**Product**
Small interactive humanoid robot for the home. It walks, talks, dances and reacts to people.

**Who it is for**
Families and hobbyists who want a robot companion that is ready to use, not a kit.

**What it must do**
- Walk, turn, squat, wave and dance.
- See, hear and speak, notice someone approaching, and show colour pictures of at least 2 inches diagonal.
- Hold 50 g in each hand with the arm stretched out.
- Run for 1 hour on a charge, talking throughout and moving for 40 % of the time.
- Stop moving at one press, even if the software hangs.

**Size and mass**
- About 450 mm tall.
- No more than 2.5 kg, so that a child can carry it.

**Handling**
- A 50 N push on the head with the body held, or 20 N on one hand, must break nothing. Joints may give way.
- It must survive toppling over from standing, forwards or backwards.

**Environment and interfaces**
- Dry rooms, 5 to 35 °C, hard level floors.
- Charges from our 15 V adapter, 5.5 x 2.1 mm plug. Data by USB Type-C.
- Safety assessment to IEC 62368-1.

**Service**
- The owner can change the battery without opening the body.
- A service desk can change a failed joint drive without replacing the limb.

**Business**
- 10,000 a year.
- Factory cost of 230 euros or less, for a shop price near 600 euros.

**Our shop**
We are a consumer electronics maker with our own plastics, assembly and test floors. Regular suppliers cover machining, castings, sheet metal, extrusions, springs, rubber, textiles, coatings, printing and circuit boards.

The designer's answer:

**How many joints the price allows**

Walking needs roll and pitch at hip and ankle and a bending knee: five axes a leg. Three axes an arm and one at the neck bring the total to 17. A yaw axis in each hip would turn the robot more cleanly, but it adds two drives, their brackets and over 100 g. I leave it out, and the robot turns by sliding its soles. The brief asks the hands to hold, not to grasp, so the claws are fixed.

Drives are the largest cost. Nearly every axis gets a bought bus servo with metal gears, 45.2 x 24.6 x 35.1 mm, 52 g, 1.67 N m at peak. I take a third of that, 0.55 N m, as lasting. Smaller servos would do for the arms, but one case size keeps one horn, one set of seats and a large purchase order.

**What the legs and arms ask of a servo**

At 2.1 kg, the worst lasting load is hip roll on one leg. The body and arms, 1.24 kg, hang 30 mm inside that hip, and the other leg, 0.43 kg, about 60 mm: 9.81 x (1.24 x 0.030 + 0.43 x 0.060) = 0.62 N m. In a stride the lifted leg is also held outward, which raises it to about 0.72 with the arms down. The common servo would overheat, so the hip rolls use a stronger one in the same case: 0.8 N m lasting, 2.45 at peak. A leg held right out asks 1.0 N m, which is for seconds only.

In a full squat each knee carries 0.79 kg with the knee 52 mm ahead of the ankle: 0.40 N m. The ankle roll servo holds 0.45 N m with the weight at the sole's inner edge, 23 mm from its axis. A level arm with 50 g at its tip takes 0.19 N m at the shoulder. All three stay under 0.55.

**Feet wider than the legs' spacing**

The legs stand 60 mm apart and the soles are about 82 mm wide. Centred under the legs, they would overlap. Each foot is therefore set 17 mm outward, which leaves about 12 mm between the soles.

**Forks instead of bare servo shafts**

A limb on the horn alone would put the whole side load into the servo's shaft bearing. Fourteen joints are forks: one cheek on the horn, the other on an acetal idler that runs on the servo's rear stub. The two supports lie about 33 mm apart, so 0.72 N m of side moment becomes 22 N at each.

Two of the four M2 screws at each fork's horn are shoulder screws, which set the angle and carry the torque. With any caps, the screws and the idler out, the fork slides off; an elbow's fork comes apart in two shells instead.

Neck and shoulder pitch cannot be forks, because the limb leaves along the axis. Their hubs run in thin ball bearings, 25 x 32 x 4 and 20 x 27 x 4 mm. At the shoulder the roll axis is 31 mm outboard of the bearing's middle, so a 20 N pull there bends the hub with 0.62 N m.

**One bracket at hips and ankles**

Each hip and ankle needs two crossed axes. One moulding with two forks back to back, 48 mm from axis to axis, serves all four places. Two screwed brackets would add a joint in the load path. Glass-filled nylon (PA6-GF30) is well over twice as stiff as ABS. At the hip's peak, 2.45 N m across a 27 x 3 mm cheek gives 6.7 MPa.

**Shells that carry load**

Metal brackets under cosmetic covers would work, but every limb would then be made twice. The cost aim rules that out. The 2 mm ABS shells of thighs and arms are screwed to the servos and are the limbs' structure. Yokes and shin pieces are PC-ABS.

The torso has an inner PA6-GF30 frame that holds five servos and all three hub bearings, so the large visible shells need not keep bearings in line. Under each bearing seat a guide is reamed on the same axis. The horn sits in it and centres the servo while its screws are tightened.

**Head, neck and falling over**

The neck collar runs up into the head as a tube, and its hollow takes the camera, eye and speaker leads. A 50 N push at the head's centre acts 40 mm above the tube's root. That is 2.0 N m on about 830 mm³, or 2.4 MPa. The hub below is weaker, because a window for the leads is cut in it.

The chest reaches 52 mm forward at the screen and the back 50 mm. In a straight topple the chest should land 1.5 mm before the face, and the back 2.6 mm before the head.

**Power and the stop button**

Talking and moving for 40 % of the time draws an estimated 2.7 A. A two-cell 3,000 mAh pack gives 3.0 / 2.7 = 1.1 h. All servos stalled would ask 15 x 2.5 + 2 x 3.6 = 44.7 A, more than the pack's 35 A, so the controller cuts servo power above 25 A after 20 ms. Each servo lead from the motion board has its own fuse.

The stop button opens both cut-off transistors through its own contacts, without software. Charging is at 1 A and only between 1 and 37 °C at the pack. The upper limit is too low for a warm room and must rise to 43 °C on the port board. The cells must be bought to take charge from 0 to 45 °C, and the difference then covers the thermistor's error.

**Moulds, dies and bought parts**

At 10,000 robots a year, injection moulds pay for the plastic pieces. They ask for even walls, about 1° of draft on skins and 0.6° on ribs, and cored bosses. Both arms share their shells; only the claws are handed. Pads, felt and tape are die cut, the speaker grilles stamped, and the screen window laser cut from acrylic. Servos, horns, bearings, display, camera, speakers, sensors, pack and screws are bought.

**Leads across moving joints**

Servo leads are flat and 1.5 mm thick. They are held on both sides of a limb joint, mostly squeezed to 1.2 mm, so that the loop between moves and the plugs do not. Y-leads serve pairs of servos in arms and legs, which keeps the bundle at the hips to four leads through the clamp.

**Assembly and repair**

The frame takes its servos, then legs, hubs and motion board. The head goes on while the torso is open, and its leads drop through the neck. Chest and back follow, then the arms, whose plugs are reached through the opening under the battery door. The pack goes in last. An arm therefore comes off without opening the torso.

The servo splines have no master tooth, so each horn must be set to a listed tooth and the offset stored.

**Check against the brief**

- Height: met, 449.5 mm.
- Mass: met, 2.1 kg estimated.
- Picture: met, 2.4 inches.
- Seeing, hearing, speaking and noticing people: met, with camera, microphone, two speakers, and motion and distance sensors.
- 50 g in each hand: met for the arm's torque, 0.19 N m against 0.55. The fixed claw can't grip, so the object must hang or wedge in it; whether it stays there with the arm level is to be tested.
- One hour: to be tested; 1.1 h worked out.
- Walking, squatting, waving and dancing: to be tested, with the assumed lasting torque. Turning too, since rubber soles must both grip and slide.
- Stop at one press: met for the drives, which lose their power. There are no brakes, so the robot sags and may fall. Whether that counts as stopped is still to be asked of the buyer; if not, the leg and arm drives need brakes.
- 50 N on the head: to be tested at the hub's window. Standing free, the robot tips at about 3 N.
- 20 N on a hand: to be tested. The shoulder gives way first, at 1.67 / 0.148 = 11 N.
- Toppling: to be tested. The screen's surround and its flush window take the forward blow.
- Rooms at 5 to 35 °C: missed for charging in the warmest rooms, the rest to be tested for heat in the closed torso, both moving and charging. In a room at 35 °C the pack may get only 37 - 35 = 2 °C warmer than the air before charging stops; a limit of 43 °C would leave 8. With the robot switched off, charger and cells lose about 1.0 W. Through some 0.05 m² of torso at 4 W/m²K that warms the inside by 1.0 / (0.05 x 4) = 5 °C, and the cells' own 0.06 W adds about 1 °C at the pack. That makes 6 °C, so charging stops in rooms above about 31 °C until the port board's limit is raised. A pack that is hot from dancing must cool first.
- Adapter and USB: met, with a 5.5 x 2.1 mm socket rated 24 V and a USB Type-C socket.
- IEC 62368-1: missed at the joints, the rest to be tested. The open forks can pinch a finger. Before release, every gap that closes at a joint must stay under 5 mm or over 12 mm through the whole range, as on toys. This may cost some depth of squat, and the forks or what turns in them must be reshaped: even upright, the ankle bracket's web lies 21.3 mm below the pitch axis and the shin's end 12.8 mm, which leaves 8.5 mm. Each joint's new shape, and the range that it keeps, are still to be worked out, and the model lacks them.
- Battery change: met, two screws.
- Drive change: met. At the neck and at shoulder pitch the hub's bearing must be pulled out first, because it covers two of the servo's screws.
- Cost: not costed, so 230 euros isn't shown. Even with all else free it would leave 230 / 17 = 13.5 euros a drive; quotes for the servos and all other pieces must be summed before release. One servo size, load-carrying shells, shared arm pieces and no hip yaw serve it.

design.py (build123d, millimetres) builds the pieces and their assembly, and ends with product, the parts list, where each made piece names the folder of its shop programs. Its other words: bodies: what moves as one, the first standing still; joins: how the copies of a body hold; joints: a tree, each at 0 in the pose drawn; cables: drawn only; order: each copy with the way it comes from, and how far; show: about six seconds of the product at work; yearly: how many are made in a year; spec: the ratings, loads, sizes and flows of such a product; drives: what moves each axis; tools: tool points with their payload; balances: it walks, flies, swims or balances. Part 1 of 4:

FILE: design.py
"""Small interactive humanoid robot: seventeen bus servos in moulded shells, 450 mm tall."""

import functools
import math
from collections import defaultdict

from build123d import *


# ---------------------------------------------------------------- Skeleton, standing upright on z = 0 and facing -y
ANKLE_Z, CROSS, SHIN, THIGH = 23, 48, 64, 53  # sole to ankle roll, roll to pitch axis, ankle to knee, knee to hip
HIP_Z = ANKLE_Z + CROSS + SHIN + THIGH + CROSS
LEG_X = 30
SHOULDER_X, SHOULDER_Z = 85, 328
UPPER_ARM, FOREARM = 63, 101
HEAD_Z = 403.5
RANGES = {"neck": (-60, 60), "shoulder pitch": (-115, 115), "shoulder roll": (0, 150), "elbow": (-90, 90), "hip roll": (-10, 45),
          "hip pitch": (-30, 90), "knee": (0, 110), "ankle pitch": (-55, 55), "ankle roll": (-25, 25)}
POSE = {"neck": 12,
        "left shoulder pitch": 29, "left shoulder roll": 14, "left elbow": -6,
        "right shoulder pitch": 101, "right shoulder roll": 92, "right elbow": -16,
        "left hip roll": -2, "left hip pitch": 28, "left knee": 42, "left ankle pitch": 29, "left ankle roll": 11,
        "right hip roll": -1.5, "right hip pitch": -8, "right knee": 0, "right ankle pitch": -6, "right ankle roll": 0}
LIFT = 12.9

# ---------------------------------------------------------------- Mouldings and their screws
WALL = 2
DRAFT, LEAN, FORK_DRAFT, SHUT_OFF = 1, 0.6, 0.55, 3.5  # degrees: skins; ribs, bosses and cores; between the cheeks of a fork; where steel shuts on steel
PLAY = 0.15  # a side, in pockets
COVE, COVE_WALL = 0.9, 5  # half a wall: the radius in the inside corners between walls so high or higher; a servo's chamfer clears it
DIMPLE = (1.5, 0.55)  # width and depth of the hollow that a pin gate's scar is sunk in
LIP_HIGH = 1.2  # tongue between two half shells
BOSS_D, PILOT_D, PASS_D, WELL_D = 4.8, 1.8, 2.5, 5  # for ISO 7049 ST2.2 tapping screws
SLIM_BOSS_D = 4.2  # at the tip of a long boss behind a glossy face
WELL_WALL, WELL_FLOOR = 1.3, 1.6
M2_PASS, M2_SINK = 2.3, 4.6

# ---------------------------------------------------------------- Leads, and what holds them
SERVO_LEAD, THIN_LEAD, FILM = 1.5, 1, 0.3  # thickness of flat leads: three silicone cores side by side, finer cores side by side, the display's tail
PINCH = 1.2  # wherever a servo lead is held, it is squeezed to this: by 20 %
LANE, LEAD_WAY = 2.4, 5.3  # two servo leads side by side: the middle of each, and half the width of their way
SPLICE, SPLICE_Z = (4, 12, 11), 5.75  # the moulded junction of a Y-lead; two lie side by side in each thigh
CLAMP, CLAMP_PITCH, CLAMP_HUMP = (19, 6, 1.6), 14, 1.2

# ---------------------------------------------------------------- Bus servo 45.2 x 24.6 x 35.1: axis z, output up, body toward +x
SERVO_NEAR, SERVO_FAR, SERVO_SIDE, SERVO_FACE, SERVO_TIP = 11, 34.2, 12.3, 14.5, 17.55
SERVO_GRAMS, SERVO_PEAK, SERVO_RATED, SERVO_SPEED = 52, 1.67, 0.55, 375  # the lasting torque is taken as a third of the peak
HIP_GRAMS, HIP_PEAK, HIP_RATED = 60, 2.45, 0.8  # each hip rolls on the 25 kg cm servo in the same case
SERVO_AMPS, HIP_AMPS = 2.5, 3.6  # at peak torque: peak torque times free speed, over 7.4 V and an efficiency of 60 %
SERVO_TRAVEL = 240  # degrees that its potentiometer reads; in the middle of them the shaft's mark points along the case
NEAR_HOLES, FAR_HOLES = [(10, -9), (10, 9)], [(31, -9), (31, 9)]  # M2, in both faces; the pattern is assumed
CASE_HOLES = NEAR_HOLES + FAR_HOLES
SERVO_TAP = 6.5
SPLINE_D, SPLINE_ROOT, SPLINE_TEETH, SPLINE_PLAY = 5.9, 5.4, 25, 0.02  # the 25T spline of full-size servos
STUB_D = 6
BAY_X, BAY_WIDE, BAY_FLOOR = 22, 8, 8.1  # recess in the +y side, with two 3-pin sockets at 2.0 pitch
PLUG, PLUG_Z, PLUG_GRIP = (4.5, 7.8, 5.5), 4.6, 0.03

# ---------------------------------------------------------------- Horn, idler and fork cheek, along the servo's axis
HUB_FOOT, HORN_FACE, HORN_D = 15, 18.5, 18
HORN_PILOT_D, HORN_PILOT_TOP, HORN_BORE, HORN_EDGE = 8.8, 19, 3.3, 0.3
HORN_HOLES = [(7 * math.cos(math.radians(a)), 7 * math.sin(math.radians(a))) for a in (45, 135, 225, 315)]  # M2 on a 14 circle
FITTED_HOLES, CLAMP_HOLES = HORN_HOLES[0::2], HORN_HOLES[1::2]  # at a fork two shoulder screws carry the torque and two plain ones clamp
FITTED_SHOULDER, FITTED_BORE = (2.8, 2.5), 2.85  # DIN 923 M2, and its hole in a cheek
DOWEL, DOWEL_FOOT, DOWEL_HOLES, DOWEL_GRIP = (2, 6), 16.2, [(0, -7), (0, 7)], 0.04  # at the three hubs, which lift straight off, two spring pins carry it
HORN_GUIDE = HORN_D + 0.03  # reamed in the frame, on the axis of each ball bearing
HORN_ROOM = 19.8  # hole in a shell round the horn or the idler
IDLER_TOP, IDLER_FLATS, IDLER_NECK, IDLER_GATE = 22, 15, 1.6, (0, 4.3)
CHEEK_R, CHEEK_TOP, CHEEK_SEAT, CHEEK_BORE, CHEEK_RIM = 18, 21.5, 20.8, 9, 23.6
GROOVE_TOP = 19.1  # the horn's pilot slides in along this groove
HORN_RAIL = (-6.4, 7.5, 4.6, 6.6)  # ends and edges of the two rails under a horn: the only faces of a fork without draft
MOUTH_FLARE, MOUTH_LONG = 0.8, 3.5  # lead-in at the tips of a fork
CAP_D, CAP_FOOT, CAP_TOP = 30, 22.7, 24
SNAP_R, SNAP_WIDE, SNAP_THICK, SNAP_BARB = 12.9, 4.8, 1, 0.4

# ---------------------------------------------------------------- Legs
WEB_NEAR, WEB_FAR, WEB_SIDE, BAND_END, BAND_FACE = 21.3, 24.3, 23.1, 31, 22.7  # crossed bracket, from its pitch axis
WEB_BOW, WEB_ROUND, WEB_BORE, WEB_HOLES = 1.2, 1.2, 6, [(x, y) for x in (-7.5, 7.5) for y in (-7.5, 7.5)]
ROLL_CHEEK_R = 13.5
THIGH_HALF, THIGH_SINK = 17.5, 16
HIP_SERVO_TILT = -20  # the hip pitch servo points back and a little down
THIGH_BACK, HOOD_END = 16.2, 40.7  # the leads lie in a channel 1.9 deep behind the knee servo, and their splices beyond the hip servo's end
THIGH_OUTLINE = [(-13.3, 21, 14), (-23.5, 6.5 - THIGH, 2.5), (-14.8, 0.5 - THIGH, 1), (-14.8, -8.2 - THIGH, 3), (-9.4, -13.6 - THIGH, 3),
                 (9.4, -13.6 - THIGH, 3), (THIGH_BACK, -6.8 - THIGH, 3), (THIGH_BACK, -23.1, 2), (32.7, -29.1, 10), (43.4, 0.4, 2.5)]  # back, up, radius
HOOD_EXIT, HOOD_WAY = 10, 8.4  # where the leads come in over the splices, and half the width of their way
THIGH_STOPS = [[(-SERVO_NEAR, 0, 180, 4.2), (3, SERVO_SIDE, 90, 1.6), (14, SERVO_SIDE, 90, 1.6), (0.5, -SERVO_SIDE, -90, 5.6), (SERVO_FAR, 6.8, 0, 5, HOOD_WAY), (SERVO_FAR, -6.8, 0, 5, 10.8)],
               [(-SERVO_NEAR, 0, 180, 1.5), (5, -SERVO_SIDE, -90, 2.7, 9), (15, -SERVO_SIDE, -90, 2.7, 9), (-2, SERVO_SIDE, 90, 1.4), (SERVO_FAR, 5.4, 0, 3.4)]]  # round each servo; between the two they join into one rib
SHIN_HALF, SHIN_WALL = 16, 1.5
SHIN_OUTLINE = [(-14.1, 35.9, 3), (-14.1, -8, 2.5), (-9.3, -12.8, 2.5), (9.3, -12.8, 2.5), (14.1, -8, 2.5), (14.1, 35.9, 3)]
APRON_ROWS = [(-2, 21.5, -18.6, -22.6), (-8, 21.5, -19.2, -24.2), (-15, 21.2, -18.8, -24), (-22, 20.3, -17.8, -22.8),
              (-30, 19.2, -16.6, -21), (-38, 18.6, -15.8, -19)]  # shin bracket: z, half width, y at the edges and in the middle
APRON_BEADS = [(0, 0.6, 2.8), (-1, 0.3, 2.2)]  # the bands along its top and bottom edges: the row, how far each stands out, and how high it is
SHIN_SLOT, SHIN_BRIDGES, SHELF_NOTCH = (-7, 5), (6.5, 13), (8, -9)  # the leads' slot over the top and down the back of the servo's box, its two bridges, and the way to it
APRON_WALL, SHIN_BACK, SHIN_SINK = 2.2, 15, 17.5
SHIN_CORNERS = [(0, -20, -25), (0, -19, -28), *((s * x, y, z) for s in (-1, 1) for x, y, z in ((18, -19, -9), (17, -17, -21), (17, -1, -25), (16, -1, -28), (16, -16, -33)))]  # where front, cheeks and shelf meet inside
FOOT_X, FOOT_HIGH, SOLE_TOP, PAD = 17, 39.5, 8.5, 1  # the foot's middle lies outside the leg's
FOOT_ROWS = [(0, -62, 0, -20, 2.5), (18, -60.5, 3, -19.5, 2.5), (33, -52, 6, -17, 2.6), (39.5, -36, 8, -12, 2.7), (40.5, -12, 8.5, -4, 2.8),
             (40.5, 12, 8.5, 5, 2.8), (39.5, 34, 8, 13, 2.8), (33, 48.5, 6, 18, 2.8), (18, 55, 3, 20, 2.8), (0, 56, 0, 20.5, 2.8)]
WELT, WELT_CORE = 6, 35  # the sole stands out at the toe; half the width of the slot under it
FOOT_GAP_X, FOOT_GAP_Y, FOOT_SILL = 38.5, 24.5, 18
FOOT_SCREWS = [(FOOT_X + x, y) for x in (-24, 24) for y in (-41, 38)]
FOOT_PILOT = {-41: 17.5, 38: 19}  # each boss is cored down to the cover's wall
HEEL_EYE, HEEL_EYE_Y, SOLE_PINCH_X = (8, 3.6), 30, 14  # the ankle's lead goes down through the heel, and is pinched under the servo
PAD_HOLE = 6  # for the driver at the cover's screws
FOOT_JOINT = 14  # the sole's wells meet the cover's bosses here

# ---------------------------------------------------------------- Arms: x along the arm, z its thickness
ARM_HALF, ARM_TOP = 17.2, 16.6
ARM_PROFILE = [(19.4, ARM_TOP), (20.2, 19.6), (32, 19.9), (43, 24.3), (UPPER_ARM + 19, 24.3)]
ARM_TIP, FORK_ROOT, FORK_GAP, ARM_SINK = UPPER_ARM + 18.5, UPPER_ARM - 18.7, 18, 16.2
WRIST, WRIST_GAP, WRIST_HALF, WRIST_FLANGE, FOREARM_SINK = 36.6, 1.1, 10.5, 13, 15.7
HAND_ROWS = [(WRIST + WRIST_GAP, -17.3, 17.3, 16.6), (49, -17.9, 18, 16.6), (61, -18.4, 18.2, 16.4), (74, -18.9, 16.7, 16),
             (87, -19.2, 12.4, 15.4), (FOREARM + 1, -19.2, 2.6, 14.8)]  # x, thumb side, finger side, half thickness
CLAW_OUTLINE = [(69.5, -13.3, 7.5), (87, -13.3, 1), (87, -30, 1), (112, -30, 1), (FOREARM + 1, 6, 1), (96.5, -4.5, 1.5), (82.5, 4.3, 9), (69.5, 4.3, 7.5)]
THUMB_HALF, THUMB_ROOT, FINGER_HALF, FINGER_ROOT = 10.3, 68, 14, 80
HAND_WALL, HAND_SCREWS, HAND_JOINT = 1.8, [(59.5, -8), (59.5, 9.5)], 4
HAND_CORNERS = [(40, 0, 15), (70, 4, 14), (90, 2, 12), (91, 8, 12)]  # inside, where the wrist's wall, the claw's throat and the finger's sides meet the roof
YOKE_NECK, YOKE_FLOOR, YOKE_BASE = 13.5, 18.6, 22.2
ELBOW_ROUND, ELBOW_PLAY = 3.5, 0.04  # the corners at the root of the elbow's fork; the room round the idler in its cheek
UPPER_WINDOW, UPPER_PINCHES = (19.2, 27.6, -LEAD_WAY, LEAD_WAY), (29.6, 32.8)  # in the upper arm's back
FORE_WINDOW, FORE_CHANNEL, FORE_PINCHES, BLISTER_TOP = (20, 26.4, -9, 0), (20.6, 25.8, 11.5), (2.6, 5.8), 17.8  # in the forearm's back
HUB_D, HUB_BORE = 23, 18.8
SHOULDER_BEARING, NECK_BEARING, GRIP = (20, 27, 4), (25, 32, 4), 0.08  # 6704 and 6705; their seats are left as moulded, and so are tight by as much as they scatter
JOURNAL = 2.9  # of a hub, straight behind its lead-in
HUB_WAIST, HUB_SEAT = 21.7, 20.1  # of the yoke: the shoulder at its bearing, and the seat of the horn's screws under the roll axis

# ---------------------------------------------------------------- Torso: x across, y up, z out of the front or the back
TORSO_RIM = [(0, 353), (24, 352), (44, 348.8), (57.5, 344.6), (62, 334), (60, 317), (54.8, 293), (50.4, 272), (46.8, 253)]
CHEST_RIM = TORSO_RIM + [(45, 240), (37, 227.5), (25.5, 216), (13, 209), (0, 207)]
BACK_RIM = TORSO_RIM + [(45, 239), (37.5, 227.5), (26, 220), (13, 216.2), (0, 215)]
CHEST_FACE = [(0, 314, 2.1), (7, 314, 2.1), (13, 313, 2.2), (17, 311.5, 2.3), (19, 309, 2.5), (19.5, 305, 2.6), (19.5, 301, 2.8), (19, 297, 3.1),
              (18, 294, 3.4), (16, 291.5, 3.3), (13, 290, 3), (9, 289, 2.7), (5, 288.5, 2.5), (0, 288.5, 2.4)]
BACK_FACE = [(0, 327, 3), (15, 326.5, 3), (27, 325, 3), (35, 321, 3), (39, 314, 3), (40, 304, 3.2), (40, 290, 3.6), (39.5, 272, 4),
             (38, 255, 4), (35.5, 244, 4), (29, 235, 4), (20, 229, 4), (10, 226.5, 4), (0, 226, 4)]
BELLY_ROWS = [(0, 290, 0, 266, 2), (26, 286, 5, 265.5, 2), (39, 270, 9, 263, 2.2), (40, 252, 10, 259, 2.2), (32, 237, 8, 255.5, 2.1), (18, 226.5, 4.5, 253.5, 2), (0, 223, 0, 253, 2)]
CHEST_DEPTH, BACK_DEPTH, BELLY_FOOT, BELLY_DEPTH = 47, 50, 30.5, 47.5  # when it topples, chest or back meets the floor before the head does
CHEST_STRETCH = 1.16  # the neck's base and the hips' arches reach so much further out on the chest than on the back
FLANK_X = 58.5
NECK_BASE = [(0, 357.2), (13, 355.8), (17.7, 355.2), (21, 353.9), (26, 351.2), (31, 345.5), (35, 337.5), (36.5, 329)]  # radius, height
NECKLINE, NECKLINE_STEP = (28.3, 23.7), 0.9  # the chest steps down to the neck's base along half an ellipse
NECK_TOP, NECK_ROOM = 356, 27.4
ARCH_Z, ARCH_DEEP = 243, 25.5  # the hips swing under the flanks, between the two aprons
ARCH_TOP, ARCH_BULGE = 265, 29  # each flank is cut out in a round arch over its hip
SCREEN_Z, SCREEN_FACE, SCREEN_FRAME, SCREEN_ROOT = 297, 52, (77.5, 52), 19
SILL_RIBS, SILL_RIB = (-34.5, -11.5, 11.5, 34.5), 1.3  # under the frame's lower edge
WINDOW, WINDOW_R, WINDOW_THICK, TAPE, LIT = (70, 45), 2, 1.5, 0.3, (50, 37.5)
DISPLAY, DISPLAY_X = (60.3, 42.7, 3.6), 2.7
DISPLAY_PAD, DISPLAY_PAD_Y = (54, 4, 3), 18  # foam, pressed by 30 %
LEDGE = SCREEN_FACE - WINDOW_THICK - TAPE - 1.5
SCREEN_SCREWS = [(x, SCREEN_Z + y) for x in (-35.7, 35.7) for y in (-19, 19)]
RETAINER_Z, APP_Z, APP_BOARD = 38.2, 35.8, (78, 46)
DOME_Z, DOME_D, DOME_SEAT, DOME_TIP = 342.5, 10.4, 30.5, 42
DOME_SCREWS, DOME_BOARD_Z = [(-9, DOME_Z), (9, DOME_Z)], 26
MIC_Z, MIC_D, MIC_SEAT = 325.5, 5.4, 42
OVAL_Z, OVAL, OVAL_SEAT, OVAL_FACE, OVAL_RIM = 255, (17, 6.3), 40, 48.1, 1.5
RANGER_SCREWS, RANGER_Z = [(-23, OVAL_Z), (23, OVAL_Z)], 34
FRAME_FRONT, FRAME_BACK, HIP_PAD = -16.2, 12.5, 1.4  # the pads thicken the seats of the hips' servos
FRAME_OUTLINE = [(10, 220.5, 2), (13, 223, 3), (43, 223, 12), (43, 268, 3), (46.9, 275, 3), (48.3, 287, 3), (50.2, 290.5, 1), (50.2, 339, 3), (38.5, 344.2, 3),
                 (17.3, 344.2, 1), (17.3, 347, 0), (11.5, 347, 0), (11.5, 338, 2)]
FRAME_SCREWS = [(s * x, y) for s in (-1, 1) for x, y in ((35, 341.5), (44, 278), (9, 231))]  # into the chest
FRAME_PILOT = {341.5: 10, 278: 16, 231: 20}  # each boss is cored down to the chest's wall
BACK_SCREWS = [(s * x, y) for s in (-1, 1) for x, y in ((16, 340), (42, 287.5))]
BACK_JOINT = 20
SHOULDER_SERVO_X, NECK_SERVO_Z, SEAT = 33.5, 320, 1.7  # middles of the cases, and the walls they are screwed to
BEARING_X, BEARING_WALL = SHOULDER_SERVO_X + HORN_FACE, 1.7  # the floor of each shoulder's bearing seat in the frame
NECK_BEARING_Z, NECK_TABLE, TOWER_WALL = 348.4, 2, (14.4, 16.8)  # the neck's bearing lies on a table of the frame, between two walls
LEG_CLAMP_Y, LEG_CLAMP_Z, APRON_NOTCH = 225, 30, (8, 39)  # the legs' four leads are clamped to the frame two deep, and leave by a notch in the back
MOTION_Z, MOTION_Y, MOTION_BOARD, MOTION_RISE = 15.3, 278, (72, 54), -1
MOTION_SCREWS = [(-31, 283), (0, 283), (31, 283), (0, 268)]
MOTION_SOCKETS = {"battery": (-28.8, 19.5), "left arm": (-14, 19.5), "shoulders": (0, 18.55), "right arm": (14, 19.5), "stop": (29, 22), "link": (27.2, 15.2),
                  "left leg": (-9.6, -16.25), "hips": (0, -16.25), "right leg": (9.6, -16.25), "ports": (32.6, -14.6)}  # on the board
PACK_PLUG, PACK_POLES = 19, (-2.5, 2.5, 7)  # XT30(2+2), mated: its height over the board; minus, plus and the thermistor's two pins along it
SOCKET_PITCH, UPRIGHT_PLUG = 2.5, 15  # Nano-Fit, 8 A a contact: its pitch, and the height of an upright one, mated
LYING_SOCKETS, LYING_PLUG, LYING_PEGS = ("left leg", "hips", "right leg"), (7, 8.5), (8.43, 1.7)  # under the board: a plug's reach past its edge, and height over the latch; place and size of the pegs
APP_SOCKETS = {"left speaker": (-26.5, 19.7), "left eye": (-17, 19.8), "motion sensor": (-9.5, 19.8), "camera": (0, 19.8), "microphone": (9.5, 19.8), "right eye": (17, 19.8),
               "right speaker": (26.5, 19.7), "link": (-17, -19.7), "display": (0, -18.4), "distance sensor": (17, -19.8)}  # on the board
PACK, PACK_Y, PACK_FLOOR = (67, 37.5, 19), 269.5, 27.2  # two 18650 cells side by side; the bay clears the lying plugs by 1.7
PACK_PAD = (56, 26, 2)  # foam, pressed by 30 %
DOOR, DOOR_Y, DOOR_THICK, DOOR_SCREWS = (72.5, 74), 280.5, 3, [(0, 246.5), (0, 313.5)]
DOOR_POCKET = (66, 38, 0.6)
HATCH, BAY_STOP = (34.3, 309.5), 8  # half width and top of the opening over the motion board's upper sockets; half width of the wall left between it and the pack
VENTS = (294.5, 298.5, 302.5, 306.5)  # in the door
GROOVE_Y, GROOVE_WIDE, GROOVE_FLOOR, ARM_CLAMP_X, ARM_CLAMP_Z = 304, 5.5, 43, 42, 45  # each arm's lead leaves the door in a groove, under a sunk clamp
STOP_AT, STOP_SEAT, STOP_D = (29.5, 331), 45, 12
PORT_Y, PORT_Z, PORT_BOARD, PORT_RISE = 234.5, 36.9, (54, 19), 3
PORT_PITCH, PORT_SCREW_X, PORT_SOCKET = 14, 23.5, (0, 7.5)
SWITCH_DISH = (13, 9, 2.5)
BOARD, EYE_BOARD = 1.6, 1
ANTENNA, ANTENNA_AT = (28, 8, 0.2), (-29, 327)  # on the front of the frame

# ---------------------------------------------------------------- Head, about its centre
HEAD_R, EAR_X, EAR_HOLE, EAR_TIP, EAR_R = 46, 34, 27, 45.6, 21.3
BROW_Z, TEMPLE_Z, CAP_END = -2.5, 7, 18  # where the cap ends: between the eyes, beside them, and degrees behind the crown
EYE_TURN, EYE_R, PUPIL_R, EYE_SEAT, EYE_HOLE = 28, 14.3, 10, 43.7, 7.5
EYE_BOARD_AT, EYE_BOARD_D, EYE_SOCKET, EYE_LED_R = 39.7, 25.6, (-6.3, 0), 11  # the diodes stand under the ring's rim
EYE_WINDOW, EYE_SPOKE, EYE_FLAT, EYE_STEM = (9.3, 12.8), 4.4, 5, 4.6  # the seat is open over the diodes; flats and a square stem take the screw's torque
EYE_PINS, EYE_PEG, EYE_PIN_D, EYE_NOTCH = [(-7.9, 0), (2, 7.4), (2, -7.4)], -11.4, 2.2, 8.7  # the board lies on three pins, and a peg in its notch clocks it
EAR_KEY = (4, 1.25)  # width and height
SHELL_GATE, CAP_GATE = (0, -28.5), (-27.5, TEMPLE_Z + 0.1)  # y and z of the gates in the left cheek
SCAR_R, SCAR_WIDE, SCAR_DEEP = 30.3, 4.4, 0.6  # the ear pod's pockets over them
LENS_Z, LENS_RING, CAMERA_Y, CAMERA_PITCH = 26, 12, -23, 17
MOUTH_Z, MOUTH, MOUTH_SEAT = -22, (6.6, 2.1), -35.5
NECK_R, NECK_FOOT, NECK_PLATE = 17, 356.3, 363
CHIN_SCREWS, LUG_Y, LUG_WIDE, LUG_WEB = [(-14.5, -20), (14.5, -20)], (-14, 7.5), 7, 2.8  # on two lugs at the top of the collar's tower
CHIN_BOSS_D, CHIN_PILOT_D, CHIN_PASS_D, CHIN_WELL_D, CHIN_FLOOR = 5.6, 2.25, 3.2, 6.2, 2  # for ISO 7049 ST2.9 tapping screws
TOWER_D, TOWER_TOP = 23.6, 388.4
SKIRT_FLAT = 16.6  # at the nape, so that the gate's scar clears the head
CHIN_PILOT, CAMERA_SLOT, CROWN_SLOT = 21.5, 37, 38.2  # bosses and mounts are cored out so far toward the glossy skins
CROWN_SCREWS, CROWN_Y, CROWN_MOUNT = [(-16, 27.5), (16, 27.5)], 12, 5.2
SPEAKER_D, SPEAKER_X, FOAM, GRILLE, GRILLE_D, EAR_RING = 36, 40, 1, 0.38, 38, (17.3, 19.3)
SPEAKER_RING_BORE, GRILLE_HOLE_D, FELT = 31, 1.1, (17, 8)
GRILLE_HOLES = [(2.9 * (i + j / 2), 2.9 * j * math.sqrt(3) / 2) for i in range(-7, 8) for j in range(-7, 8) if i * i + i * j + j * j < 30]

SIDES = {"left": 1, "right": -1}


# ================================================================ Shapes that many pieces share
def slope(degrees):
    return math.tan(math.radians(degrees))


def block(x0, x1, y0, y1, z0, z1):
    low = [min(pair) for pair in ((x0, x1), (y0, y1), (z0, z1))]
    return Solid.make_box(abs(x1 - x0), abs(y1 - y0), abs(z1 - z0), Plane(low))


def outline(corners, inset=0.0):
    """A polygon of (x, y, radius) with its corners rounded, drawn in by inset."""
    area = sum(a[0] * b[1] - b[0] * a[1] for a, b in zip(corners, corners[1:] + corners[:1]))
    corners = corners if area > 0 else corners[::-1]
    bends = []
    for before, here, after in zip(corners[-1:] + corners[:-1], corners, corners[1:] + corners[:1]):
        at = Vector(*here[:2])
        come, go = (at - Vector(*before[:2])).normalized(), (Vector(*after[:2]) - at).normalized()
        turn = math.atan2(come.cross(go).Z, come.dot(go))
        left = Vector(0, 0, 1).cross(come + go).normalized()
        at += left * (inset / math.cos(turn / 2))
        radius = max(here[2] - math.copysign(1, turn) * inset, 0.4) if here[2] else 0
        run = radius * math.tan(abs(turn) / 2)
        bends.append((at - come * run, at + left * math.copysign(radius / math.cos(turn / 2) - radius, turn), at + go * run))
    edges = []
    for bend, following in zip(bends, bends[1:] + bends[:1]):
        if (bend[2] - bend[0]).length > 1e-6:
            edges.append(Edge.make_three_point_arc(*bend))
        if (following[0] - bend[2]).length > 1e-6:
            edges.append(Edge.make_line(bend[2], following[0]))
    return Face(Wire(edges))


def oblong(x0, x1, y0, y1, radius=0.0, inset=0.0):
    return outline([(x0, y0, radius), (x1, y0, radius), (x1, y1, radius), (x0, y1, radius)], inset)


def centred(size, y=0.0, radius=0.0, inset=0.0):
    return oblong(-size[0] / 2, size[0] / 2, y - size[1] / 2, y + size[1] / 2, radius, inset)


def oval(x, y, a, b):
    return Pos(x, y) * Face(Wire([Edge.make_ellipse(a, b)]))


def prism(face, z0, z1, draft=0.0, on=Plane.XY):
    """The face at z0, drawn to z1; with draft it narrows on the way."""
    face, way = Pos(0, 0, z0) * face, Vector(0, 0, z1 - z0)
    if not draft:
        return on * Solid.extrude(face, way)
    return on * Solid.extrude_taper(face if face.normal_at().dot(way) > 0 else -face, way, draft)


def rib(x0, x1, y0, y1, root, tip, draft=LEAN, on=Plane.XY):
    """A wall of that plan at its root, thinning to its tip."""
    return prism(oblong(x0, x1, y0, y1), root, tip, draft, on)


def pin(x, y, root, tip, d, draft=0.0, on=Plane.XY):
    """A boss or a hole, d across at its tip; with draft it grows toward its root."""
    start = Plane((x, y, root), x_dir=(0.8, 0.6, 0), z_dir=(0, 0, tip - root))
    if not draft:
        return on * Solid.make_cylinder(d / 2, abs(tip - root), start)
    return on * Solid.make_cone(d / 2 + abs(tip - root) * slope(draft), d / 2, abs(tip - root), start)


def pilot(x, y, mouth, end, on=Plane.XY):
    """The cored hole that a tapping screw bites into."""
    return pin(x, y, mouth, end, PILOT_D - 2 * abs(end - mouth) * slope(LEAN), LEAN, on)


def deep_pilot(x, y, mouth, end, on=Plane.XY, d=PILOT_D):
    """A pilot that runs on past its screw, to core the boss out down to the skin."""
    return pin(x, y, mouth, end, d + 0.1 - 2 * abs(end - mouth) * slope(FORK_DRAFT), FORK_DRAFT, on)


def oval_pin(y, size, root, tip, on=Plane.XY):
    """An oval boss or hole on the middle line, of that size at its tip."""
    grow = abs(tip - root) * slope(DRAFT)
    return on * Solid.make_loft([Pos(0, 0, z) * oval(0, y, size[0] + more, size[1] + more).outer_wire() for z, more in ((root, grow), (tip, 0))])


def lathe(points):
    """A half section of (radius, z) or (radius, z, corner radius), to revolve about z."""
    return Plane.XZ * outline([(*p, 0)[:3] for p in points])


def cove_section():
    """What rounds the corner between the x and y axes; it reaches into both walls, which lean away by their draft."""
    back, sunk, end = -0.3, -0.025, COVE + 0.1
    return outline([(back, back, 0), (end, back, 0), (end, sunk, 0), (sunk, sunk, COVE), (sunk, end, 0), (back, end, 0)])


def coves(part):
    """For each straight, square inside corner between two flat walls: it runs on into a wall that it meets, and stops just short of a free edge."""
    flats, meeting, rounds = part.faces().filter_by(GeomType.PLANE), defaultdict(list), []
    for face in flats:
        for bound in (*face.edges(), *face.vertices()):
            meeting[bound].append(face)
    for edge in part.edges().filter_by(GeomType.LINE).filter_by(lambda e: e.length > 2 and len(meeting[e]) == 2):
        faces, middle = meeting[edge], edge @ 0.5
        a, b = (face.normal_at() for face in faces)
        lower = min(max((Vector(v) - middle).dot(way) for v in face.vertices()) for face, way in zip(faces, (b, a)))
        if abs(a.dot(b)) < 0.02 and lower > COVE_WALL and faces[0].distance_to(middle + b * 0.1) < 0.05:
            on, ends = Plane(middle, x_dir=a, z_dir=a.cross(b)), []
            for end in edge.vertices():
                out = (Vector(end) - middle).normalized()
                free = any(face.normal_at().dot(out) > 0.5 for face in meeting[end])
                ends.append(out.dot(on.z_dir) * (edge.length / 2 + (-0.1 if free else 0.4)))
            rounds.append(prism(cove_section(), *ends, on=on))
    return rounds


def edges_at(part, points):
    return [min(part.edges(), key=lambda edge: (edge @ 0.5 - Vector(at)).length) for at in points]


def round_foot(x, y, z, d):
    """The cove round a post that is d across where it stands on z."""
    with BuildPart() as ring:
        revolve(Plane.XZ * Pos(d / 2, 0) * cove_section(), Axis.Z)
    return Pos(x, y, z) * ring.solid()


def well(x, y, root, tip, on=Plane.XY):
    """The tube that leads a screw down to tip."""
    return pin(x, y, root, tip, WELL_D + 2 * WELL_WALL, LEAN, on)


def well_bore(x, y, root, tip, on=Plane.XY):
    way = math.copysign(1, root - tip)
    return pin(x, y, root, tip + way * WELL_FLOOR, WELL_D, LEAN, on).fuse(pin(x, y, tip + way * 3, tip - way * 0.2, PASS_D, on=on))


def drawn_in(points, inset):
    """The right half of a symmetric outline, drawn in by inset."""
    ring = [(-points[1][0], points[1][1]), *points, (-points[-2][0], points[-2][1])]
    way = inset * math.copysign(1, points[0][1] - points[-1][1])
    along = [((Vector(*b) - Vector(*a)).normalized() + (Vector(*c) - Vector(*b)).normalized()).normalized() for a, b, c in zip(ring, ring[1:], ring[2:])]
    return [(x + way * t.Y, y - way * t.X) for (x, y), t in zip(points, along)]


def contour(half, z):
    """A closed, symmetric curve through the points of its right half."""
    ring = [*half[::-1], *[(-x, y) for x, y in half[1:-1]]]
    return Wire([Edge.make_spline([Vector(x, y, z) for x, y in ring], periodic=True, parameters=list(range(len(ring) + 1)))])


def dome(rows, high, inset=0.0, below=0.0):
    """A pillow on z = 0. Each row is a point of its rim, the point of its flat top that this rises to, and how full the curve between them is (2: an ellipse)."""
    rim = drawn_in([r[:2] for r in rows], inset)
    top = drawn_in([r[2:4] for r in rows], inset / 4)
    sections = []
    for rise in (0, 0.08, 0.17, 0.34, 0.5, 0.64, 0.76, 0.86, 0.93, 0.975, 0.997):
        z = rise / 0.997 * (high - inset + below) - below
        half = []
        for (x0, y0), (x1, y1), row in zip(rim, top, rows):
            lean = slope(1.5) * high / math.hypot(x0 - x1, y0 - y1)
            out = (1 - max(z / (high - inset) * 0.997, 0) ** row[4]) ** (1 / row[4]) * (1 - lean * z / high)
            half.append((x1 + (x0 - x1) * out, y1 + (y0 - y1) * out))
        sections.append(contour(half, z))
    return Solid.make_loft(sections)


def lip(corners, tongue):
    """The tongue that stands on one half shell's rim, or the rebate for it in the other."""
    if tongue:
        return prism(outline(corners, 1.05), -LIP_HIGH, 0).cut(prism(outline(corners, WALL), -LIP_HIGH, 0))
    return prism(outline(corners, 0.95), 0, LIP_HIGH + 0.2, DRAFT)


def lead_mouth(half, deep):
    """A slot for leads through a wall that runs along x, from y = 0 to y = WALL; both its lips are rounded."""
    side = [(half + 1.3, -0.6, 0), (half, 0.7, 0.7), (half, WALL - 0.7, 0.7), (half + 1.3, WALL + 0.6, 0)]
    corners = side + [(-x, y, r) for x, y, r in side[::-1]]
    return Solid.make_loft([Pos(0, 0, z) * outline([(x - math.copysign(1, x) * (z - 0.7 * deep) * slope(SHUT_OFF), y, r) for x, y, r in corners]).outer_wire() for z in (-LIP_HIGH - 0.3, deep)], ruled=True)


def lead_window(size, top):
    """The way into an arm's back for its leads and their plugs, with a bell mouth at the skin."""
    rows = [(12, 0), (top - 1.3, 0.1), (top - 0.6, 0.3), (top - 0.1, 0.8), (top + 0.3, 1.6), (26, 1.8)]
    return Solid.make_loft([Pos(0, 0, z) * oblong(*size, 1.5, -wider).outer_wire() for z, wider in rows], ruled=True)


def spline_outline(grow=0.0):
    points = []
    for k in range(2 * SPLINE_TEETH):
        radius, angle = (SPLINE_ROOT if k % 2 else SPLINE_D) / 2 + grow, math.pi * k / SPLINE_TEETH
        points.append((radius * math.cos(angle), radius * math.sin(angle), 0))
    return outline(points)


def idler_outline(on_rim=0.0, on_flats=0.0):
    """A disc with two flats, and the room on each side of it."""
    with BuildSketch() as disc:
        Circle(HORN_D / 2 + on_rim)
        Rectangle(30, IDLER_FLATS + 2 * on_flats, mode=Mode.INTERSECT)
    return disc.face()


def horn_holes(z0, z1, hub=False):
    """For the horn's pilot and its four screws: in a cheek two of these are fitted, a hub has two dowels instead."""
    holes = [(M2_PASS, HORN_HOLES), (DOWEL[0], DOWEL_HOLES)] if hub else [(M2_PASS, CLAMP_HOLES), (FITTED_BORE, FITTED_HOLES)]
    return [pin(0, 0, z0, z1, CHEEK_BORE), *(pin(x, y, z0, z1, d) for d, places in holes for x, y in places)]


def cheek_rim():
    """The ring on a cheek that the cap sits in."""
    with BuildPart() as ring:
        revolve(lathe([(CAP_D / 2 - 1.2, CHEEK_TOP - 0.5), (CHEEK_R, CHEEK_TOP - 0.5), (CHEEK_R, CHEEK_RIM, 1.5), (CAP_D / 2 + 0.2, CHEEK_RIM, 0.4),
                       (CAP_D / 2 + 0.2, CAP_FOOT), (CAP_D / 2 - 1.2, CAP_FOOT)]), Axis.Z)
    return ring.solid()


def cheek_cuts(fork, capped=True):
    """A capped fork takes the idler in its first cheek, the horn on its second, and each cap's two hooks. A bare one takes either on either cheek."""
    pocket, holes = prism(idler_outline(0.4, 0.1), CHEEK_SEAT, CAP_TOP), horn_holes(HORN_FACE - 1, CHEEK_TOP)
    hooks = [block(s * (SNAP_R - SNAP_THICK - 0.7), s * (SNAP_R + 0.1), -SNAP_WIDE / 2 - 0.2, SNAP_WIDE / 2 + 0.2, HORN_FACE - 1, CAP_FOOT) for s in (-1, 1) if capped]
    return [cheek * cut for cheek, bores in zip(fork, (holes[:1] if capped else holes, holes)) for cut in (pocket, *bores, *hooks)]


def fork_gap(root, reach=CHEEK_R, capped=True, wide=60.0):
    """The room between two cheeks, flared at their tips at x = -reach and ending at x = root. The horn bears on two rails that are square to the axis, and its pilot slides in along a groove."""
    def wedge(half_gap, at, stations, half_wide):
        half = [(x, half_gap + more - (x - at) * slope(FORK_DRAFT), 0) for x, more in stations]
        return prism(outline(half + [(x, -z, r) for x, z, r in half[::-1]]), -half_wide, half_wide, on=Plane.XZ)

    def groove(end, half_wide):
        mouth = half_wide + (60 + end) * slope(LEAN)
        plan = outline([(-60, -mouth, 0), (end, -half_wide, 0), (end, half_wide, 0), (-60, mouth, 0)])
        return wedge(GROOVE_TOP, SNAP_R + SNAP_BARB, [(-60, 0), (end, 0)], wide) & prism(plan, -30, 30)

    start, seat, inner, outer = HORN_RAIL
    with BuildPart() as gap:
        add(wedge(HORN_FACE, seat, [(-60, MOUTH_FLARE), (-reach, MOUTH_FLARE), (MOUTH_LONG - reach, 0), (root, 0)], wide))
        add([block(start, seat, t * inner, t * outer, s * HORN_FACE, s * CHEEK_TOP) for s in ((-1,) if capped else (-1, 1)) for t in (-1, 1)], mode=Mode.SUBTRACT)
        add(groove(0, CHEEK_BORE / 2))
        if capped:
            add(groove(SNAP_R + 1.2, SNAP_WIDE / 2 + 0.5))
    return gap.solid()


def facing(origin, x, z):
    return Plane(origin, x_dir=x, z_dir=z).location


FORK = [facing((0, 0, 0), (0, 0, -1), (s, 0, 0)) for s in (1, -1)]  # cheeks about x, with their root toward -z
ROLL_FORK = [facing((0, 0, -CROSS), (0, 0, 1), (0, s, 0)) for s in (1, -1)]
KNEE_FORK = [facing((0, 0, 0), (0, -1, 0), (s, 0, 0)) for s in (1, -1)]
THIGH_SERVOS = [Rot(0, 0, HIP_SERVO_TILT), Pos(0, -THIGH) * Rot(0, 0, 90)]
FROM_FRONT, FROM_BACK = Plane.XZ, Plane((0, 0, 0), x_dir=(-1, 0, 0), z_dir=(0, 1, 0))


# ================================================================ What every joint has
def make_servo_case():
    """Motor, five spur stages, potentiometer and driver board are inside."""
    plan = [(-SERVO_NEAR, -SERVO_SIDE, 7), (SERVO_FAR, -SERVO_SIDE, 3), (SERVO_FAR, SERVO_SIDE, 3), (-SERVO_NEAR, SERVO_SIDE, 7)]
    with BuildPart() as case:
        extrude(outline(plan), SERVO_FACE, both=True)
        chamfer(case.edges().filter_by(Plane.XY), 0.6)
        add(pin(0, 0, -SERVO_FACE, -SERVO_TIP, STUB_D))
        chamfer(case.edges().sort_by(Axis.Z)[0], 0.3)
        add(pin(0, 0, -SERVO_TIP, 6 - SERVO_TIP, 2.5), mode=Mode.SUBTRACT)
        add(pin(0, 0, SERVO_FACE, 6, STUB_D + 0.1), mode=Mode.SUBTRACT)
        add([pin(x, y, s * SERVO_FACE, s * (SERVO_FACE - SERVO_TAP), 2) for x, y in CASE_HOLES for s in (-1, 1)], mode=Mode.SUBTRACT)
        add(block(BAY_X - BAY_WIDE / 2, BAY_X + BAY_WIDE / 2, BAY_FLOOR, SERVO_SIDE, -SERVO_FACE, SERVO_FACE), mode=Mode.SUBTRACT)
        add([socket * make_servo_plug(PLUG_GRIP) for socket in SOCKETS], mode=Mode.SUBTRACT)
    return case.part


def make_servo_output():
    """The notch in its end marks the middle of its travel."""
    with BuildPart() as shaft:
        add(prism(spline_outline(-SPLINE_PLAY), HUB_FOOT - 0.2, SERVO_TIP))
        revolve(lathe([(SPLINE_ROOT / 2 - 0.15, SERVO_TIP), (SPLINE_D / 2 + 0.1, SERVO_TIP), (SPLINE_D / 2 + 0.1, SERVO_TIP - 0.5)]), Axis.Z, mode=Mode.SUBTRACT)
        add(pin(0, 0, 6.05, HUB_FOOT - 0.2, STUB_D))
        add([pin(0, 0, SERVO_TIP, SERVO_TIP - SERVO_TAP, 3), block(0, 2.3, -0.2, 0.2, SERVO_TIP - 0.2, SERVO_TIP)], mode=Mode.SUBTRACT)
    return shaft.part


def make_servo_plug(less=0.0):
    """Three poles at 2.0 pitch, keyed by a rib; the lead leaves at z = 0."""
    with BuildPart() as plug:
        Box(PLUG[0] - less, PLUG[1] - less, PLUG[2], align=(Align.CENTER, Align.CENTER, Align.MAX))
        add(block(0, PLUG[0] / 2 + 0.6, -1, 1, -PLUG[2], 0))
    return plug.part


SOCKETS = [facing((BAY_X, BAY_FLOOR + 0.4, s * PLUG_Z), (1, 0, 0), (0, 1, 0)) for s in (-1, 1)]


def make_horn():
    """The servo's own disc horn: 25T spline, and eight holes on a 14 circle, of which four are tapped. The notch in its rim is set so many teeth from the shaft's mark as its joint needs."""
    with BuildPart() as horn:
        add(pin(0, 0, HUB_FOOT, HORN_FACE, HORN_D))
        chamfer(horn.edges().filter_by(GeomType.CIRCLE), HORN_EDGE)
        add(pin(0, 0, HORN_FACE, HORN_PILOT_TOP, HORN_PILOT_D))
        chamfer(horn.edges().sort_by(Axis.Z)[-1], HORN_EDGE)
        add(pin(0, 0, HUB_FOOT, HORN_PILOT_TOP, HORN_BORE), mode=Mode.SUBTRACT)
        add(prism(spline_outline(), HUB_FOOT, SERVO_TIP), mode=Mode.SUBTRACT)
        add(pin(0, 0, HUB_FOOT, HUB_FOOT + 0.5, SPLINE_ROOT - 0.2, 45), mode=Mode.SUBTRACT)
        add([pin(x, y, HUB_FOOT, HORN_FACE, 2) for x, y in HORN_HOLES + DOWEL_HOLES + [(y, x) for x, y in DOWEL_HOLES]], mode=Mode.SUBTRACT)
        add(block(HORN_D / 2 - 0.4, HORN_D, -0.3, 0.3, HUB_FOOT, HORN_FACE), mode=Mode.SUBTRACT)
    return horn.part


def make_idler_disc():
    """The fork's second bearing: it runs on the servo's stub, and its flats hold it in the cheek."""
    bore, step, hub = STUB_D / 2 + 0.1, SERVO_TIP + 0.2, CHEEK_BORE / 2 - 0.05
    with BuildPart() as disc:
        add(prism(idler_outline(), CHEEK_SEAT, IDLER_TOP))
        revolve(lathe([(0, HUB_FOOT), (hub - 0.3, HUB_FOOT), (hub - 0.05, HUB_FOOT + 0.4), (hub, CHEEK_SEAT), (0, CHEEK_SEAT)]), Axis.Z)
        revolve(lathe([(0, HUB_FOOT), (bore + 0.25, HUB_FOOT), (bore, HUB_FOOT + 0.3), (bore, step), (1.85, step), (1.85, SERVO_TIP + IDLER_NECK - 0.2),
                       (2.95, SERVO_TIP + IDLER_NECK - 0.2), (3, IDLER_TOP), (0, IDLER_TOP)]), Axis.Z, mode=Mode.SUBTRACT)
        add(pin(*IDLER_GATE, IDLER_TOP, IDLER_TOP - DIMPLE[1], DIMPLE[0], SHUT_OFF), mode=Mode.SUBTRACT)
    return disc.part


def shoulder_screw(d, long, shoulder, head):
    """DIN 923; its shoulder seats on z = 0. shoulder, head: diameter and height."""
    top = shoulder[1] + head[1]
    with BuildPart() as screw:
        revolve(lathe([(0, -long), (d / 2, -long), (d / 2, 0), (shoulder[0] / 2, 0), (shoulder[0] / 2, shoulder[1]), (head[0] / 2, shoulder[1]), (head[0] / 2, top, 0.4), (0, top)]), Axis.Z)
        add(block(-3, 3, -0.12 * d, 0.12 * d, top - 0.7, top), mode=Mode.SUBTRACT)
    return screw.part


def make_shoulder_screw():
    return shoulder_screw(2.5, 3.8, (3.5, IDLER_NECK), (5.5, 1.5))


def make_fitted_screw():
    return shoulder_screw(2, 3.1, FITTED_SHOULDER, (4.5, 1.2))

def make_joint_cap():
    """Its hooks bend by 3 % on the way in, and latch with 0.2 to spare; a blade slid along the cheek's groove frees them."""
    inner, catch = SNAP_R - SNAP_THICK, GROOVE_TOP - 0.2
    hook = outline([(inner, CAP_FOOT, 0), (inner, catch - 0.8, 0), (SNAP_R, catch - 0.8, 0), (SNAP_R + SNAP_BARB, catch - 0.1, 0),
                    (SNAP_R + SNAP_BARB, catch, 0), (SNAP_R, catch, 0), (SNAP_R, CAP_FOOT, 0)])
    with BuildPart() as cap:
        with BuildSketch(Plane.XZ):
            with BuildLine():
                Polyline((0, CAP_TOP + 0.3), (0, CAP_FOOT), (CAP_D / 2, CAP_FOOT), (CAP_D / 2, CAP_TOP - 0.3))
                TangentArc((0, CAP_TOP + 0.3), (CAP_D / 2, CAP_TOP - 0.3), tangent=(1, 0))
            make_face()
        revolve(axis=Axis.Z)
        with PolarLocations(0, 2):
            add(prism(hook, -SNAP_WIDE / 2, SNAP_WIDE / 2, on=Plane.XZ))
    return cap.part


def make_dowel():
    """ISO 8752 slotted spring pin, closed nearly to the size of its holes."""
    with BuildPart() as dowel:
        add(pin(0, 0, 0, DOWEL[1], DOWEL[0] + DOWEL_GRIP))
        chamfer(dowel.edges().filter_by(GeomType.CIRCLE), 0.2)
        add([pin(0, 0, 0, DOWEL[1], DOWEL[0] - 0.8), block(-0.05, 0.05, 0, DOWEL[0], 0, DOWEL[1])], mode=Mode.SUBTRACT)
    return dowel.part


def make_lead_splice():
    """Where a Y-lead forks: its trunk comes in at +y, its two tails leave at -y. It is taped to a servo's end."""
    with BuildPart() as splice:
        Box(*SPLICE, align=(Align.MIN, Align.CENTER, Align.CENTER))
        fillet(splice.edges().filter_by(Axis.Y), 0.8)
    return splice.part


CLAMP_SCREWS = [(s * CLAMP_PITCH / 2, 0) for s in (-1, 1)]


def make_lead_clamp():
    """Two screws draw its face at z = 0 down onto the leads"""
    with BuildPart() as clamp:
        extrude(centred(CLAMP, radius=2.5), CLAMP[2])
        fillet(clamp.edges().group_by(Axis.Z)[0], 0.6)
        add(rib(-4.5, 4.5, -2.2, 2.2, CLAMP[2], CLAMP[2] + CLAMP_HUMP, 3))
        add([pin(x, y, 0, CLAMP[2], PASS_D) for x, y in CLAMP_SCREWS], mode=Mode.SUBTRACT)
    return clamp.part


def bearing_ring(size, inner):
    """One ring of a thin ball bearing (bore, outside, width); balls and shields go with the outer one."""
    bore, rim, wide = size[0] / 2, size[1] / 2, size[2]
    land = 0.3 * (rim - bore)
    with BuildPart() as ring:
        if inner:
            revolve(lathe([(bore, 0, 0.2), (bore + land, 0), (bore + land, wide), (bore, wide, 0.2)]), Axis.Z)
        else:
            revolve(lathe([(bore + land + 0.05, 0.2), (rim - land, 0.2), (rim - land, 0), (rim, 0, 0.2), (rim, wide, 0.2), (rim - land, wide),
                           (rim - land, wide - 0.2), (bore + land + 0.05, wide - 0.2)]), Axis.Z)
    return ring.part


# ================================================================ Legs
def pitch_gap():
    return FORK[0] * fork_gap(WEB_NEAR)


def roll_gap():
    """With the web's edges bevelled, so that the foot's servo clears it."""
    bevel = outline([(WEB_SIDE - 4.3, -WEB_FAR, 0), (WEB_SIDE, -WEB_NEAR - 0.4, 0), (60, -WEB_NEAR - 0.4, 0), (60, -WEB_FAR, 0)])
    edge = prism(bevel, -HORN_FACE + 0.2, HORN_FACE - 0.2, on=Plane.XZ)
    return (ROLL_FORK[0] * fork_gap(CROSS - WEB_FAR, ROLL_CHEEK_R, capped=False)).fuse(edge, edge.mirror(Plane.YZ))


def web_plan(rounded):
    """The web's front and rear edges are bowed; between the cheeks, where a lead may brush them, they are rounded."""
    with BuildPart() as web:
        with BuildSketch(Plane.XY.offset(-WEB_NEAR)):
            with BuildLine():
                bows = [ThreePointArc((-WEB_SIDE, s * BAND_FACE), (0, s * (BAND_FACE + WEB_BOW)), (WEB_SIDE, s * BAND_FACE)) for s in (-1, 1)]
                for end in (0, 1):
                    Line(*(bow @ end for bow in bows))
            make_face()
        extrude(amount=BAND_END - WEB_NEAR, dir=(0, 0, -1))
        if rounded:
            fillet(web.edges().filter_by(GeomType.CIRCLE).group_by(Axis.Z)[-1], WEB_ROUND)
    return web.solid()


def web_lip(reach=30):
    return block(-16, 16, -reach, reach, -WEB_NEAR - WEB_ROUND, -WEB_NEAR)


def make_crossed_bracket():
    """Two forks back to back, at each hip and ankle: the pitch axis is x, the roll axis lies along y below it."""
    pitch = outline([(-CHEEK_R, CHEEK_R, CHEEK_R), (-CHEEK_R, -10, 20), (-CHEEK_TOP, -WEB_NEAR, 0), (CHEEK_TOP, -WEB_NEAR, 0), (CHEEK_R, -10, 20), (CHEEK_R, CHEEK_R, CHEEK_R)])
    half = [(WEB_SIDE, -WEB_NEAR, 0), (WEB_SIDE, -WEB_FAR, 2), (16, -BAND_END, 0)]
    band = outline(half + [(-x, z, r) for x, z, r in half[::-1]])
    half = [(16, -WEB_FAR, 0), (16, -BAND_END, 0), (ROLL_CHEEK_R, -BAND_END - 3.5, 8), (ROLL_CHEEK_R, -CROSS - ROLL_CHEEK_R, ROLL_CHEEK_R)]
    roll = outline(half + [(-x, z, r) for x, z, r in half[::-1]])
    with BuildPart() as bracket:
        add(prism(pitch, -CHEEK_TOP, CHEEK_TOP, on=Plane.YZ))
        add(prism(band, -30, 30, on=Plane.XZ) & web_plan(rounded=False))
        add(prism(roll, -CHEEK_TOP, CHEEK_TOP, on=Plane.XZ))
        for cheek in FORK:
            add(cheek * cheek_rim())
            add([cheek * prism(outline([(11, s * 11, 0), (11, s * 13.4, 0), (WEB_NEAR, s * 18.4, 0), (WEB_NEAR, s * 16, 0)]), CHEEK_TOP, WEB_SIDE) for s in (-1, 1)])
        add([pitch_gap(), roll_gap()], mode=Mode.SUBTRACT)
        add(cheek_cuts(FORK), mode=Mode.SUBTRACT)
        add(cheek_cuts(ROLL_FORK, capped=False), mode=Mode.SUBTRACT)
        add(web_lip().cut(web_plan(rounded=True)), mode=Mode.SUBTRACT)
        add([pin(*at, -WEB_FAR - 1, -WEB_NEAR + 1, d) for at, d in (((0, 0), WEB_BORE), *((at, M2_PASS) for at in WEB_HOLES))], mode=Mode.SUBTRACT)
    return bracket.part


def pan(corners, high, inset, edge, draft=DRAFT):
    """A half shell's body on z = 0, or with inset its room, with a rounded top edge."""
    with BuildPart() as body:
        add(prism(outline(corners, inset), 0, high - inset, draft))
        fillet(body.edges().group_by(Axis.Z)[-1], edge)
    return body.solid()


def thigh_notches():
    """The leads come in at the hood's end, and those for the ankle leave beside the knee's axis, inside its fork."""
    return [THIGH_SERVOS[0] * Pos(HOOD_END, HOOD_EXIT) * Rot(0, 0, 90) * lead_mouth(1.6, HOOD_WAY), Pos(THIGH_BACK, -THIGH) * Rot(0, 0, 90) * lead_mouth(2.6, LEAD_WAY)]


def servo_stop(x, y, toward, long, tip=4):
    """A rib whose nose stands at a servo's side at (x, y), and which runs away from it in that direction; it slopes at its tip to lead the servo in."""
    side = outline([(0.05, THIGH_SINK, 0), (0.15, tip + 2, 0), (0.8, tip, 0), (long - 0.15, tip, 0), (long, THIGH_SINK, 0)])
    return Pos(x, y) * Rot(0, 0, toward) * (prism(side, -1, 1, on=Plane.XZ) & rib(-5, 20, -0.65, 0.65, THIGH_SINK, tip))


def thigh_shell(tongue):
    """Holds the hip pitch servo and the knee servo, and shuts in the leg's two splices between ribs that take any pull on their leads; the hip pitch axis is z."""
    with BuildPart() as shell:
        add(pan(THIGH_OUTLINE, THIGH_HALF, 0, 1.5))
        add(pan(THIGH_OUTLINE, THIGH_HALF, WALL, 0.3), mode=Mode.SUBTRACT)
        add(lip(THIGH_OUTLINE, tongue), mode=Mode.ADD if tongue else Mode.SUBTRACT)
        for servo in THIGH_SERVOS:
            add([servo * pin(x, y, THIGH_SINK, SERVO_FACE, 7) for x, y in CASE_HOLES])
            add(servo * pin(0, 0, THIGH_SINK, SERVO_FACE, HORN_ROOM + 2.4))
        add([rib(-SERVO_SIDE - PLAY, x, y - 0.7, y + 0.7, THIGH_SINK, 3) for x, y in ((-19, -25), (-20.8, -38))])
        add([servo * servo_stop(*stop) for servo, stops in zip(THIGH_SERVOS, THIGH_STOPS) for stop in stops])
        for servo in THIGH_SERVOS:
            add(servo * pin(0, 0, THIGH_HALF, SERVO_FACE, HORN_ROOM), mode=Mode.SUBTRACT)
            add([servo * pin(x, y, THIGH_HALF, z, d) for x, y in CASE_HOLES for z, d in ((THIGH_SINK, M2_SINK), (SERVO_FACE, M2_PASS))], mode=Mode.SUBTRACT)
        add(thigh_notches(), mode=Mode.SUBTRACT)
    return shell.part


def make_thigh_shell_left():
    return thigh_shell(tongue=True)


def make_thigh_shell_right():
    return mirror(thigh_shell(tongue=False), Plane.XY)


def shin_bridges():
    """Over the top and over the back; each pinches the leads against the servo's case, and has a lead-in at the seam."""
    plan = oblong(PINCH - 0.03, PINCH + SHIN_WALL + 0.1, -2.2, 2.2, 0.7)
    with BuildPart() as bridge:
        add([prism(plan, LEAD_WAY, 0, LEAN), prism(plan, LEAD_WAY, LEAD_WAY + 3, 3 * DRAFT)])
        chamfer(bridge.edges().group_by(Axis.Z)[0], 0.3)
    return [Pos(SHIN_BRIDGES[0], SERVO_FAR) * Rot(0, 0, 90) * bridge.solid(), Pos(SERVO_SIDE, SHIN_BRIDGES[1]) * bridge.solid()]


def shin_notch():
    """The slot in which the leads lie flush on the servo, with more room at its sockets."""
    front, low = SHIN_SLOT
    slot = outline([(front, 30, 0), (8, 30, 0), (8, low, 0), (SERVO_SIDE, low, 0), (SERVO_SIDE + 4, low - 4, 0), (SERVO_SIDE + 4, SERVO_FAR + 4, 0), (front - 4, SERVO_FAR + 4, 0), (front, SERVO_FAR, 0)])
    return prism(slot, LEAD_WAY, -1, -SHUT_OFF).fuse(rib(SERVO_SIDE - 0.7, SERVO_SIDE + 3.5, BAY_X - 3.2, BAY_X + 6.2, -1, 7.4, SHUT_OFF))


def make_shin_cover_left():
    """Half of the box round the ankle pitch servo, whose axis is z."""
    with BuildPart() as cover:
        add(pan(SHIN_OUTLINE, SHIN_HALF, 0, 1.2, LEAN))
        add(pan(SHIN_OUTLINE, SHIN_HALF, SHIN_WALL, 0.3, LEAN), mode=Mode.SUBTRACT)
        add(pin(0, 0, SHIN_HALF, SERVO_FACE, HORN_ROOM), mode=Mode.SUBTRACT)
        add([pin(y, x, SHIN_HALF, SERVO_FACE, M2_PASS) for x, y in CASE_HOLES], mode=Mode.SUBTRACT)
        add(shin_notch(), mode=Mode.SUBTRACT)
        add(shin_bridges())
    return cover.part


def make_shin_cover_right():
    return mirror(make_shin_cover_left(), Plane.XY)


def apron(inset=0.0, wider=0.0):
    """The shin bracket's body, with its curved front."""
    sections = []
    for z, half, edge, middle in APRON_ROWS:
        a, b, back = Vector(-half - wider, edge + inset, z), Vector(half + wider, edge + inset, z), Vector(0, SHIN_BACK - edge + 30 * bool(inset), 0)
        sections.append(Wire([Edge.make_three_point_arc(a, (0, middle + inset, z), b), Edge.make_line(b, b + back), Edge.make_line(b + back, a + back), Edge.make_line(a + back, a)]))
    return Solid.make_loft(sections)


def apron_bead(row, out, high):
    """The band along the top or the bottom of the curved front."""
    (end, half, edge, middle), inward = APRON_ROWS[row], 1 if row else -1
    sections = []
    for along, proud in ((0, 0.4), (0.5, out + 0.3), (high - 0.6, out + 0.6), (high, 0.4)):
        z = end + inward * along
        a, b, back = Vector(0.3 - half, edge - proud, z), Vector(half - 0.3, edge - proud, z), Vector(0, proud + 1, 0)
        sections.append(Wire([Edge.make_three_point_arc(a, (0, middle - proud, z), b), Edge.make_line(b, b + back),
                              Edge.make_three_point_arc(b + back, (0, middle + 1, z), a + back), Edge.make_line(a + back, a)]))
    return Solid.make_loft(sections, ruled=True)


def shin_room():
    """Between the cheeks at the knee, and under the shelf the pocket for the servo's box; it opens to the back, and so does the leads' notch in the shelf."""
    shelf = SHIN_OUTLINE[0][1] - SHIN + PLAY
    back = 30
    open_by = (back + 15) * slope(LEAN)
    half = [(HORN_FACE + 1, 40, 0), (HORN_FACE + 1, -12, 0), (SHIN_HALF + 0.6, shelf + 2.6, 0)]
    knee = prism(outline(half + [(-x, z, r) for x, z, r in half[::-1]], -open_by), back, -30, LEAN, FROM_BACK) & KNEE_FORK[0] * fork_gap(30)
    pocket = prism(oblong(-SHIN_HALF, SHIN_HALF, -70, shelf, inset=-(back + 10) * slope(LEAN)), back, -30, LEAN, FROM_BACK)
    wide, front = SHELF_NOTCH
    ramp = outline([(front + 3, shelf - 1, 0), (back, shelf - 1, 0), (back, shelf + 5, 0), (front - 3, shelf + 5, 0)])
    return knee.fuse(pocket, prism(ramp, -12, 12, on=Plane.YZ) & rib(-wide - 0.4, wide + 0.4, shelf - 3, shelf + 7, back, front - 4, LEAN, FROM_BACK))


def make_shin_bracket():
    """The knee's fork, about x, with the curved front of the shin; the servo's box is screwed into its foot."""
    front = apron().cut(apron(APRON_WALL, 1))
    with BuildPart() as bracket:
        add(apron())
        add([apron_bead(*bead) for bead in APRON_BEADS])
        add(pin(0, 0, -CHEEK_TOP, CHEEK_TOP, 2 * CHEEK_R, on=Plane.YZ))
        add([cheek * cheek_rim() for cheek in KNEE_FORK])
        add(shin_room().cut(front), mode=Mode.SUBTRACT)
        fillet(edges_at(bracket.part, SHIN_CORNERS), COVE)
        add(cheek_cuts(KNEE_FORK), mode=Mode.SUBTRACT)
        add([pin(y, x - SHIN, s * CHEEK_TOP, s * z, d, on=Plane.YZ) for x, y in FAR_HOLES for s in (-1, 1) for z, d in ((SHIN_SINK, M2_SINK), (SHIN_HALF - 1, M2_PASS))], mode=Mode.SUBTRACT)
    return bracket.part


@functools.cache
def foot_dome(inset=0.0):
    return Pos(FOOT_X, 0, SOLE_TOP) * dome(FOOT_ROWS, FOOT_HIGH - SOLE_TOP, inset, below=bool(inset))
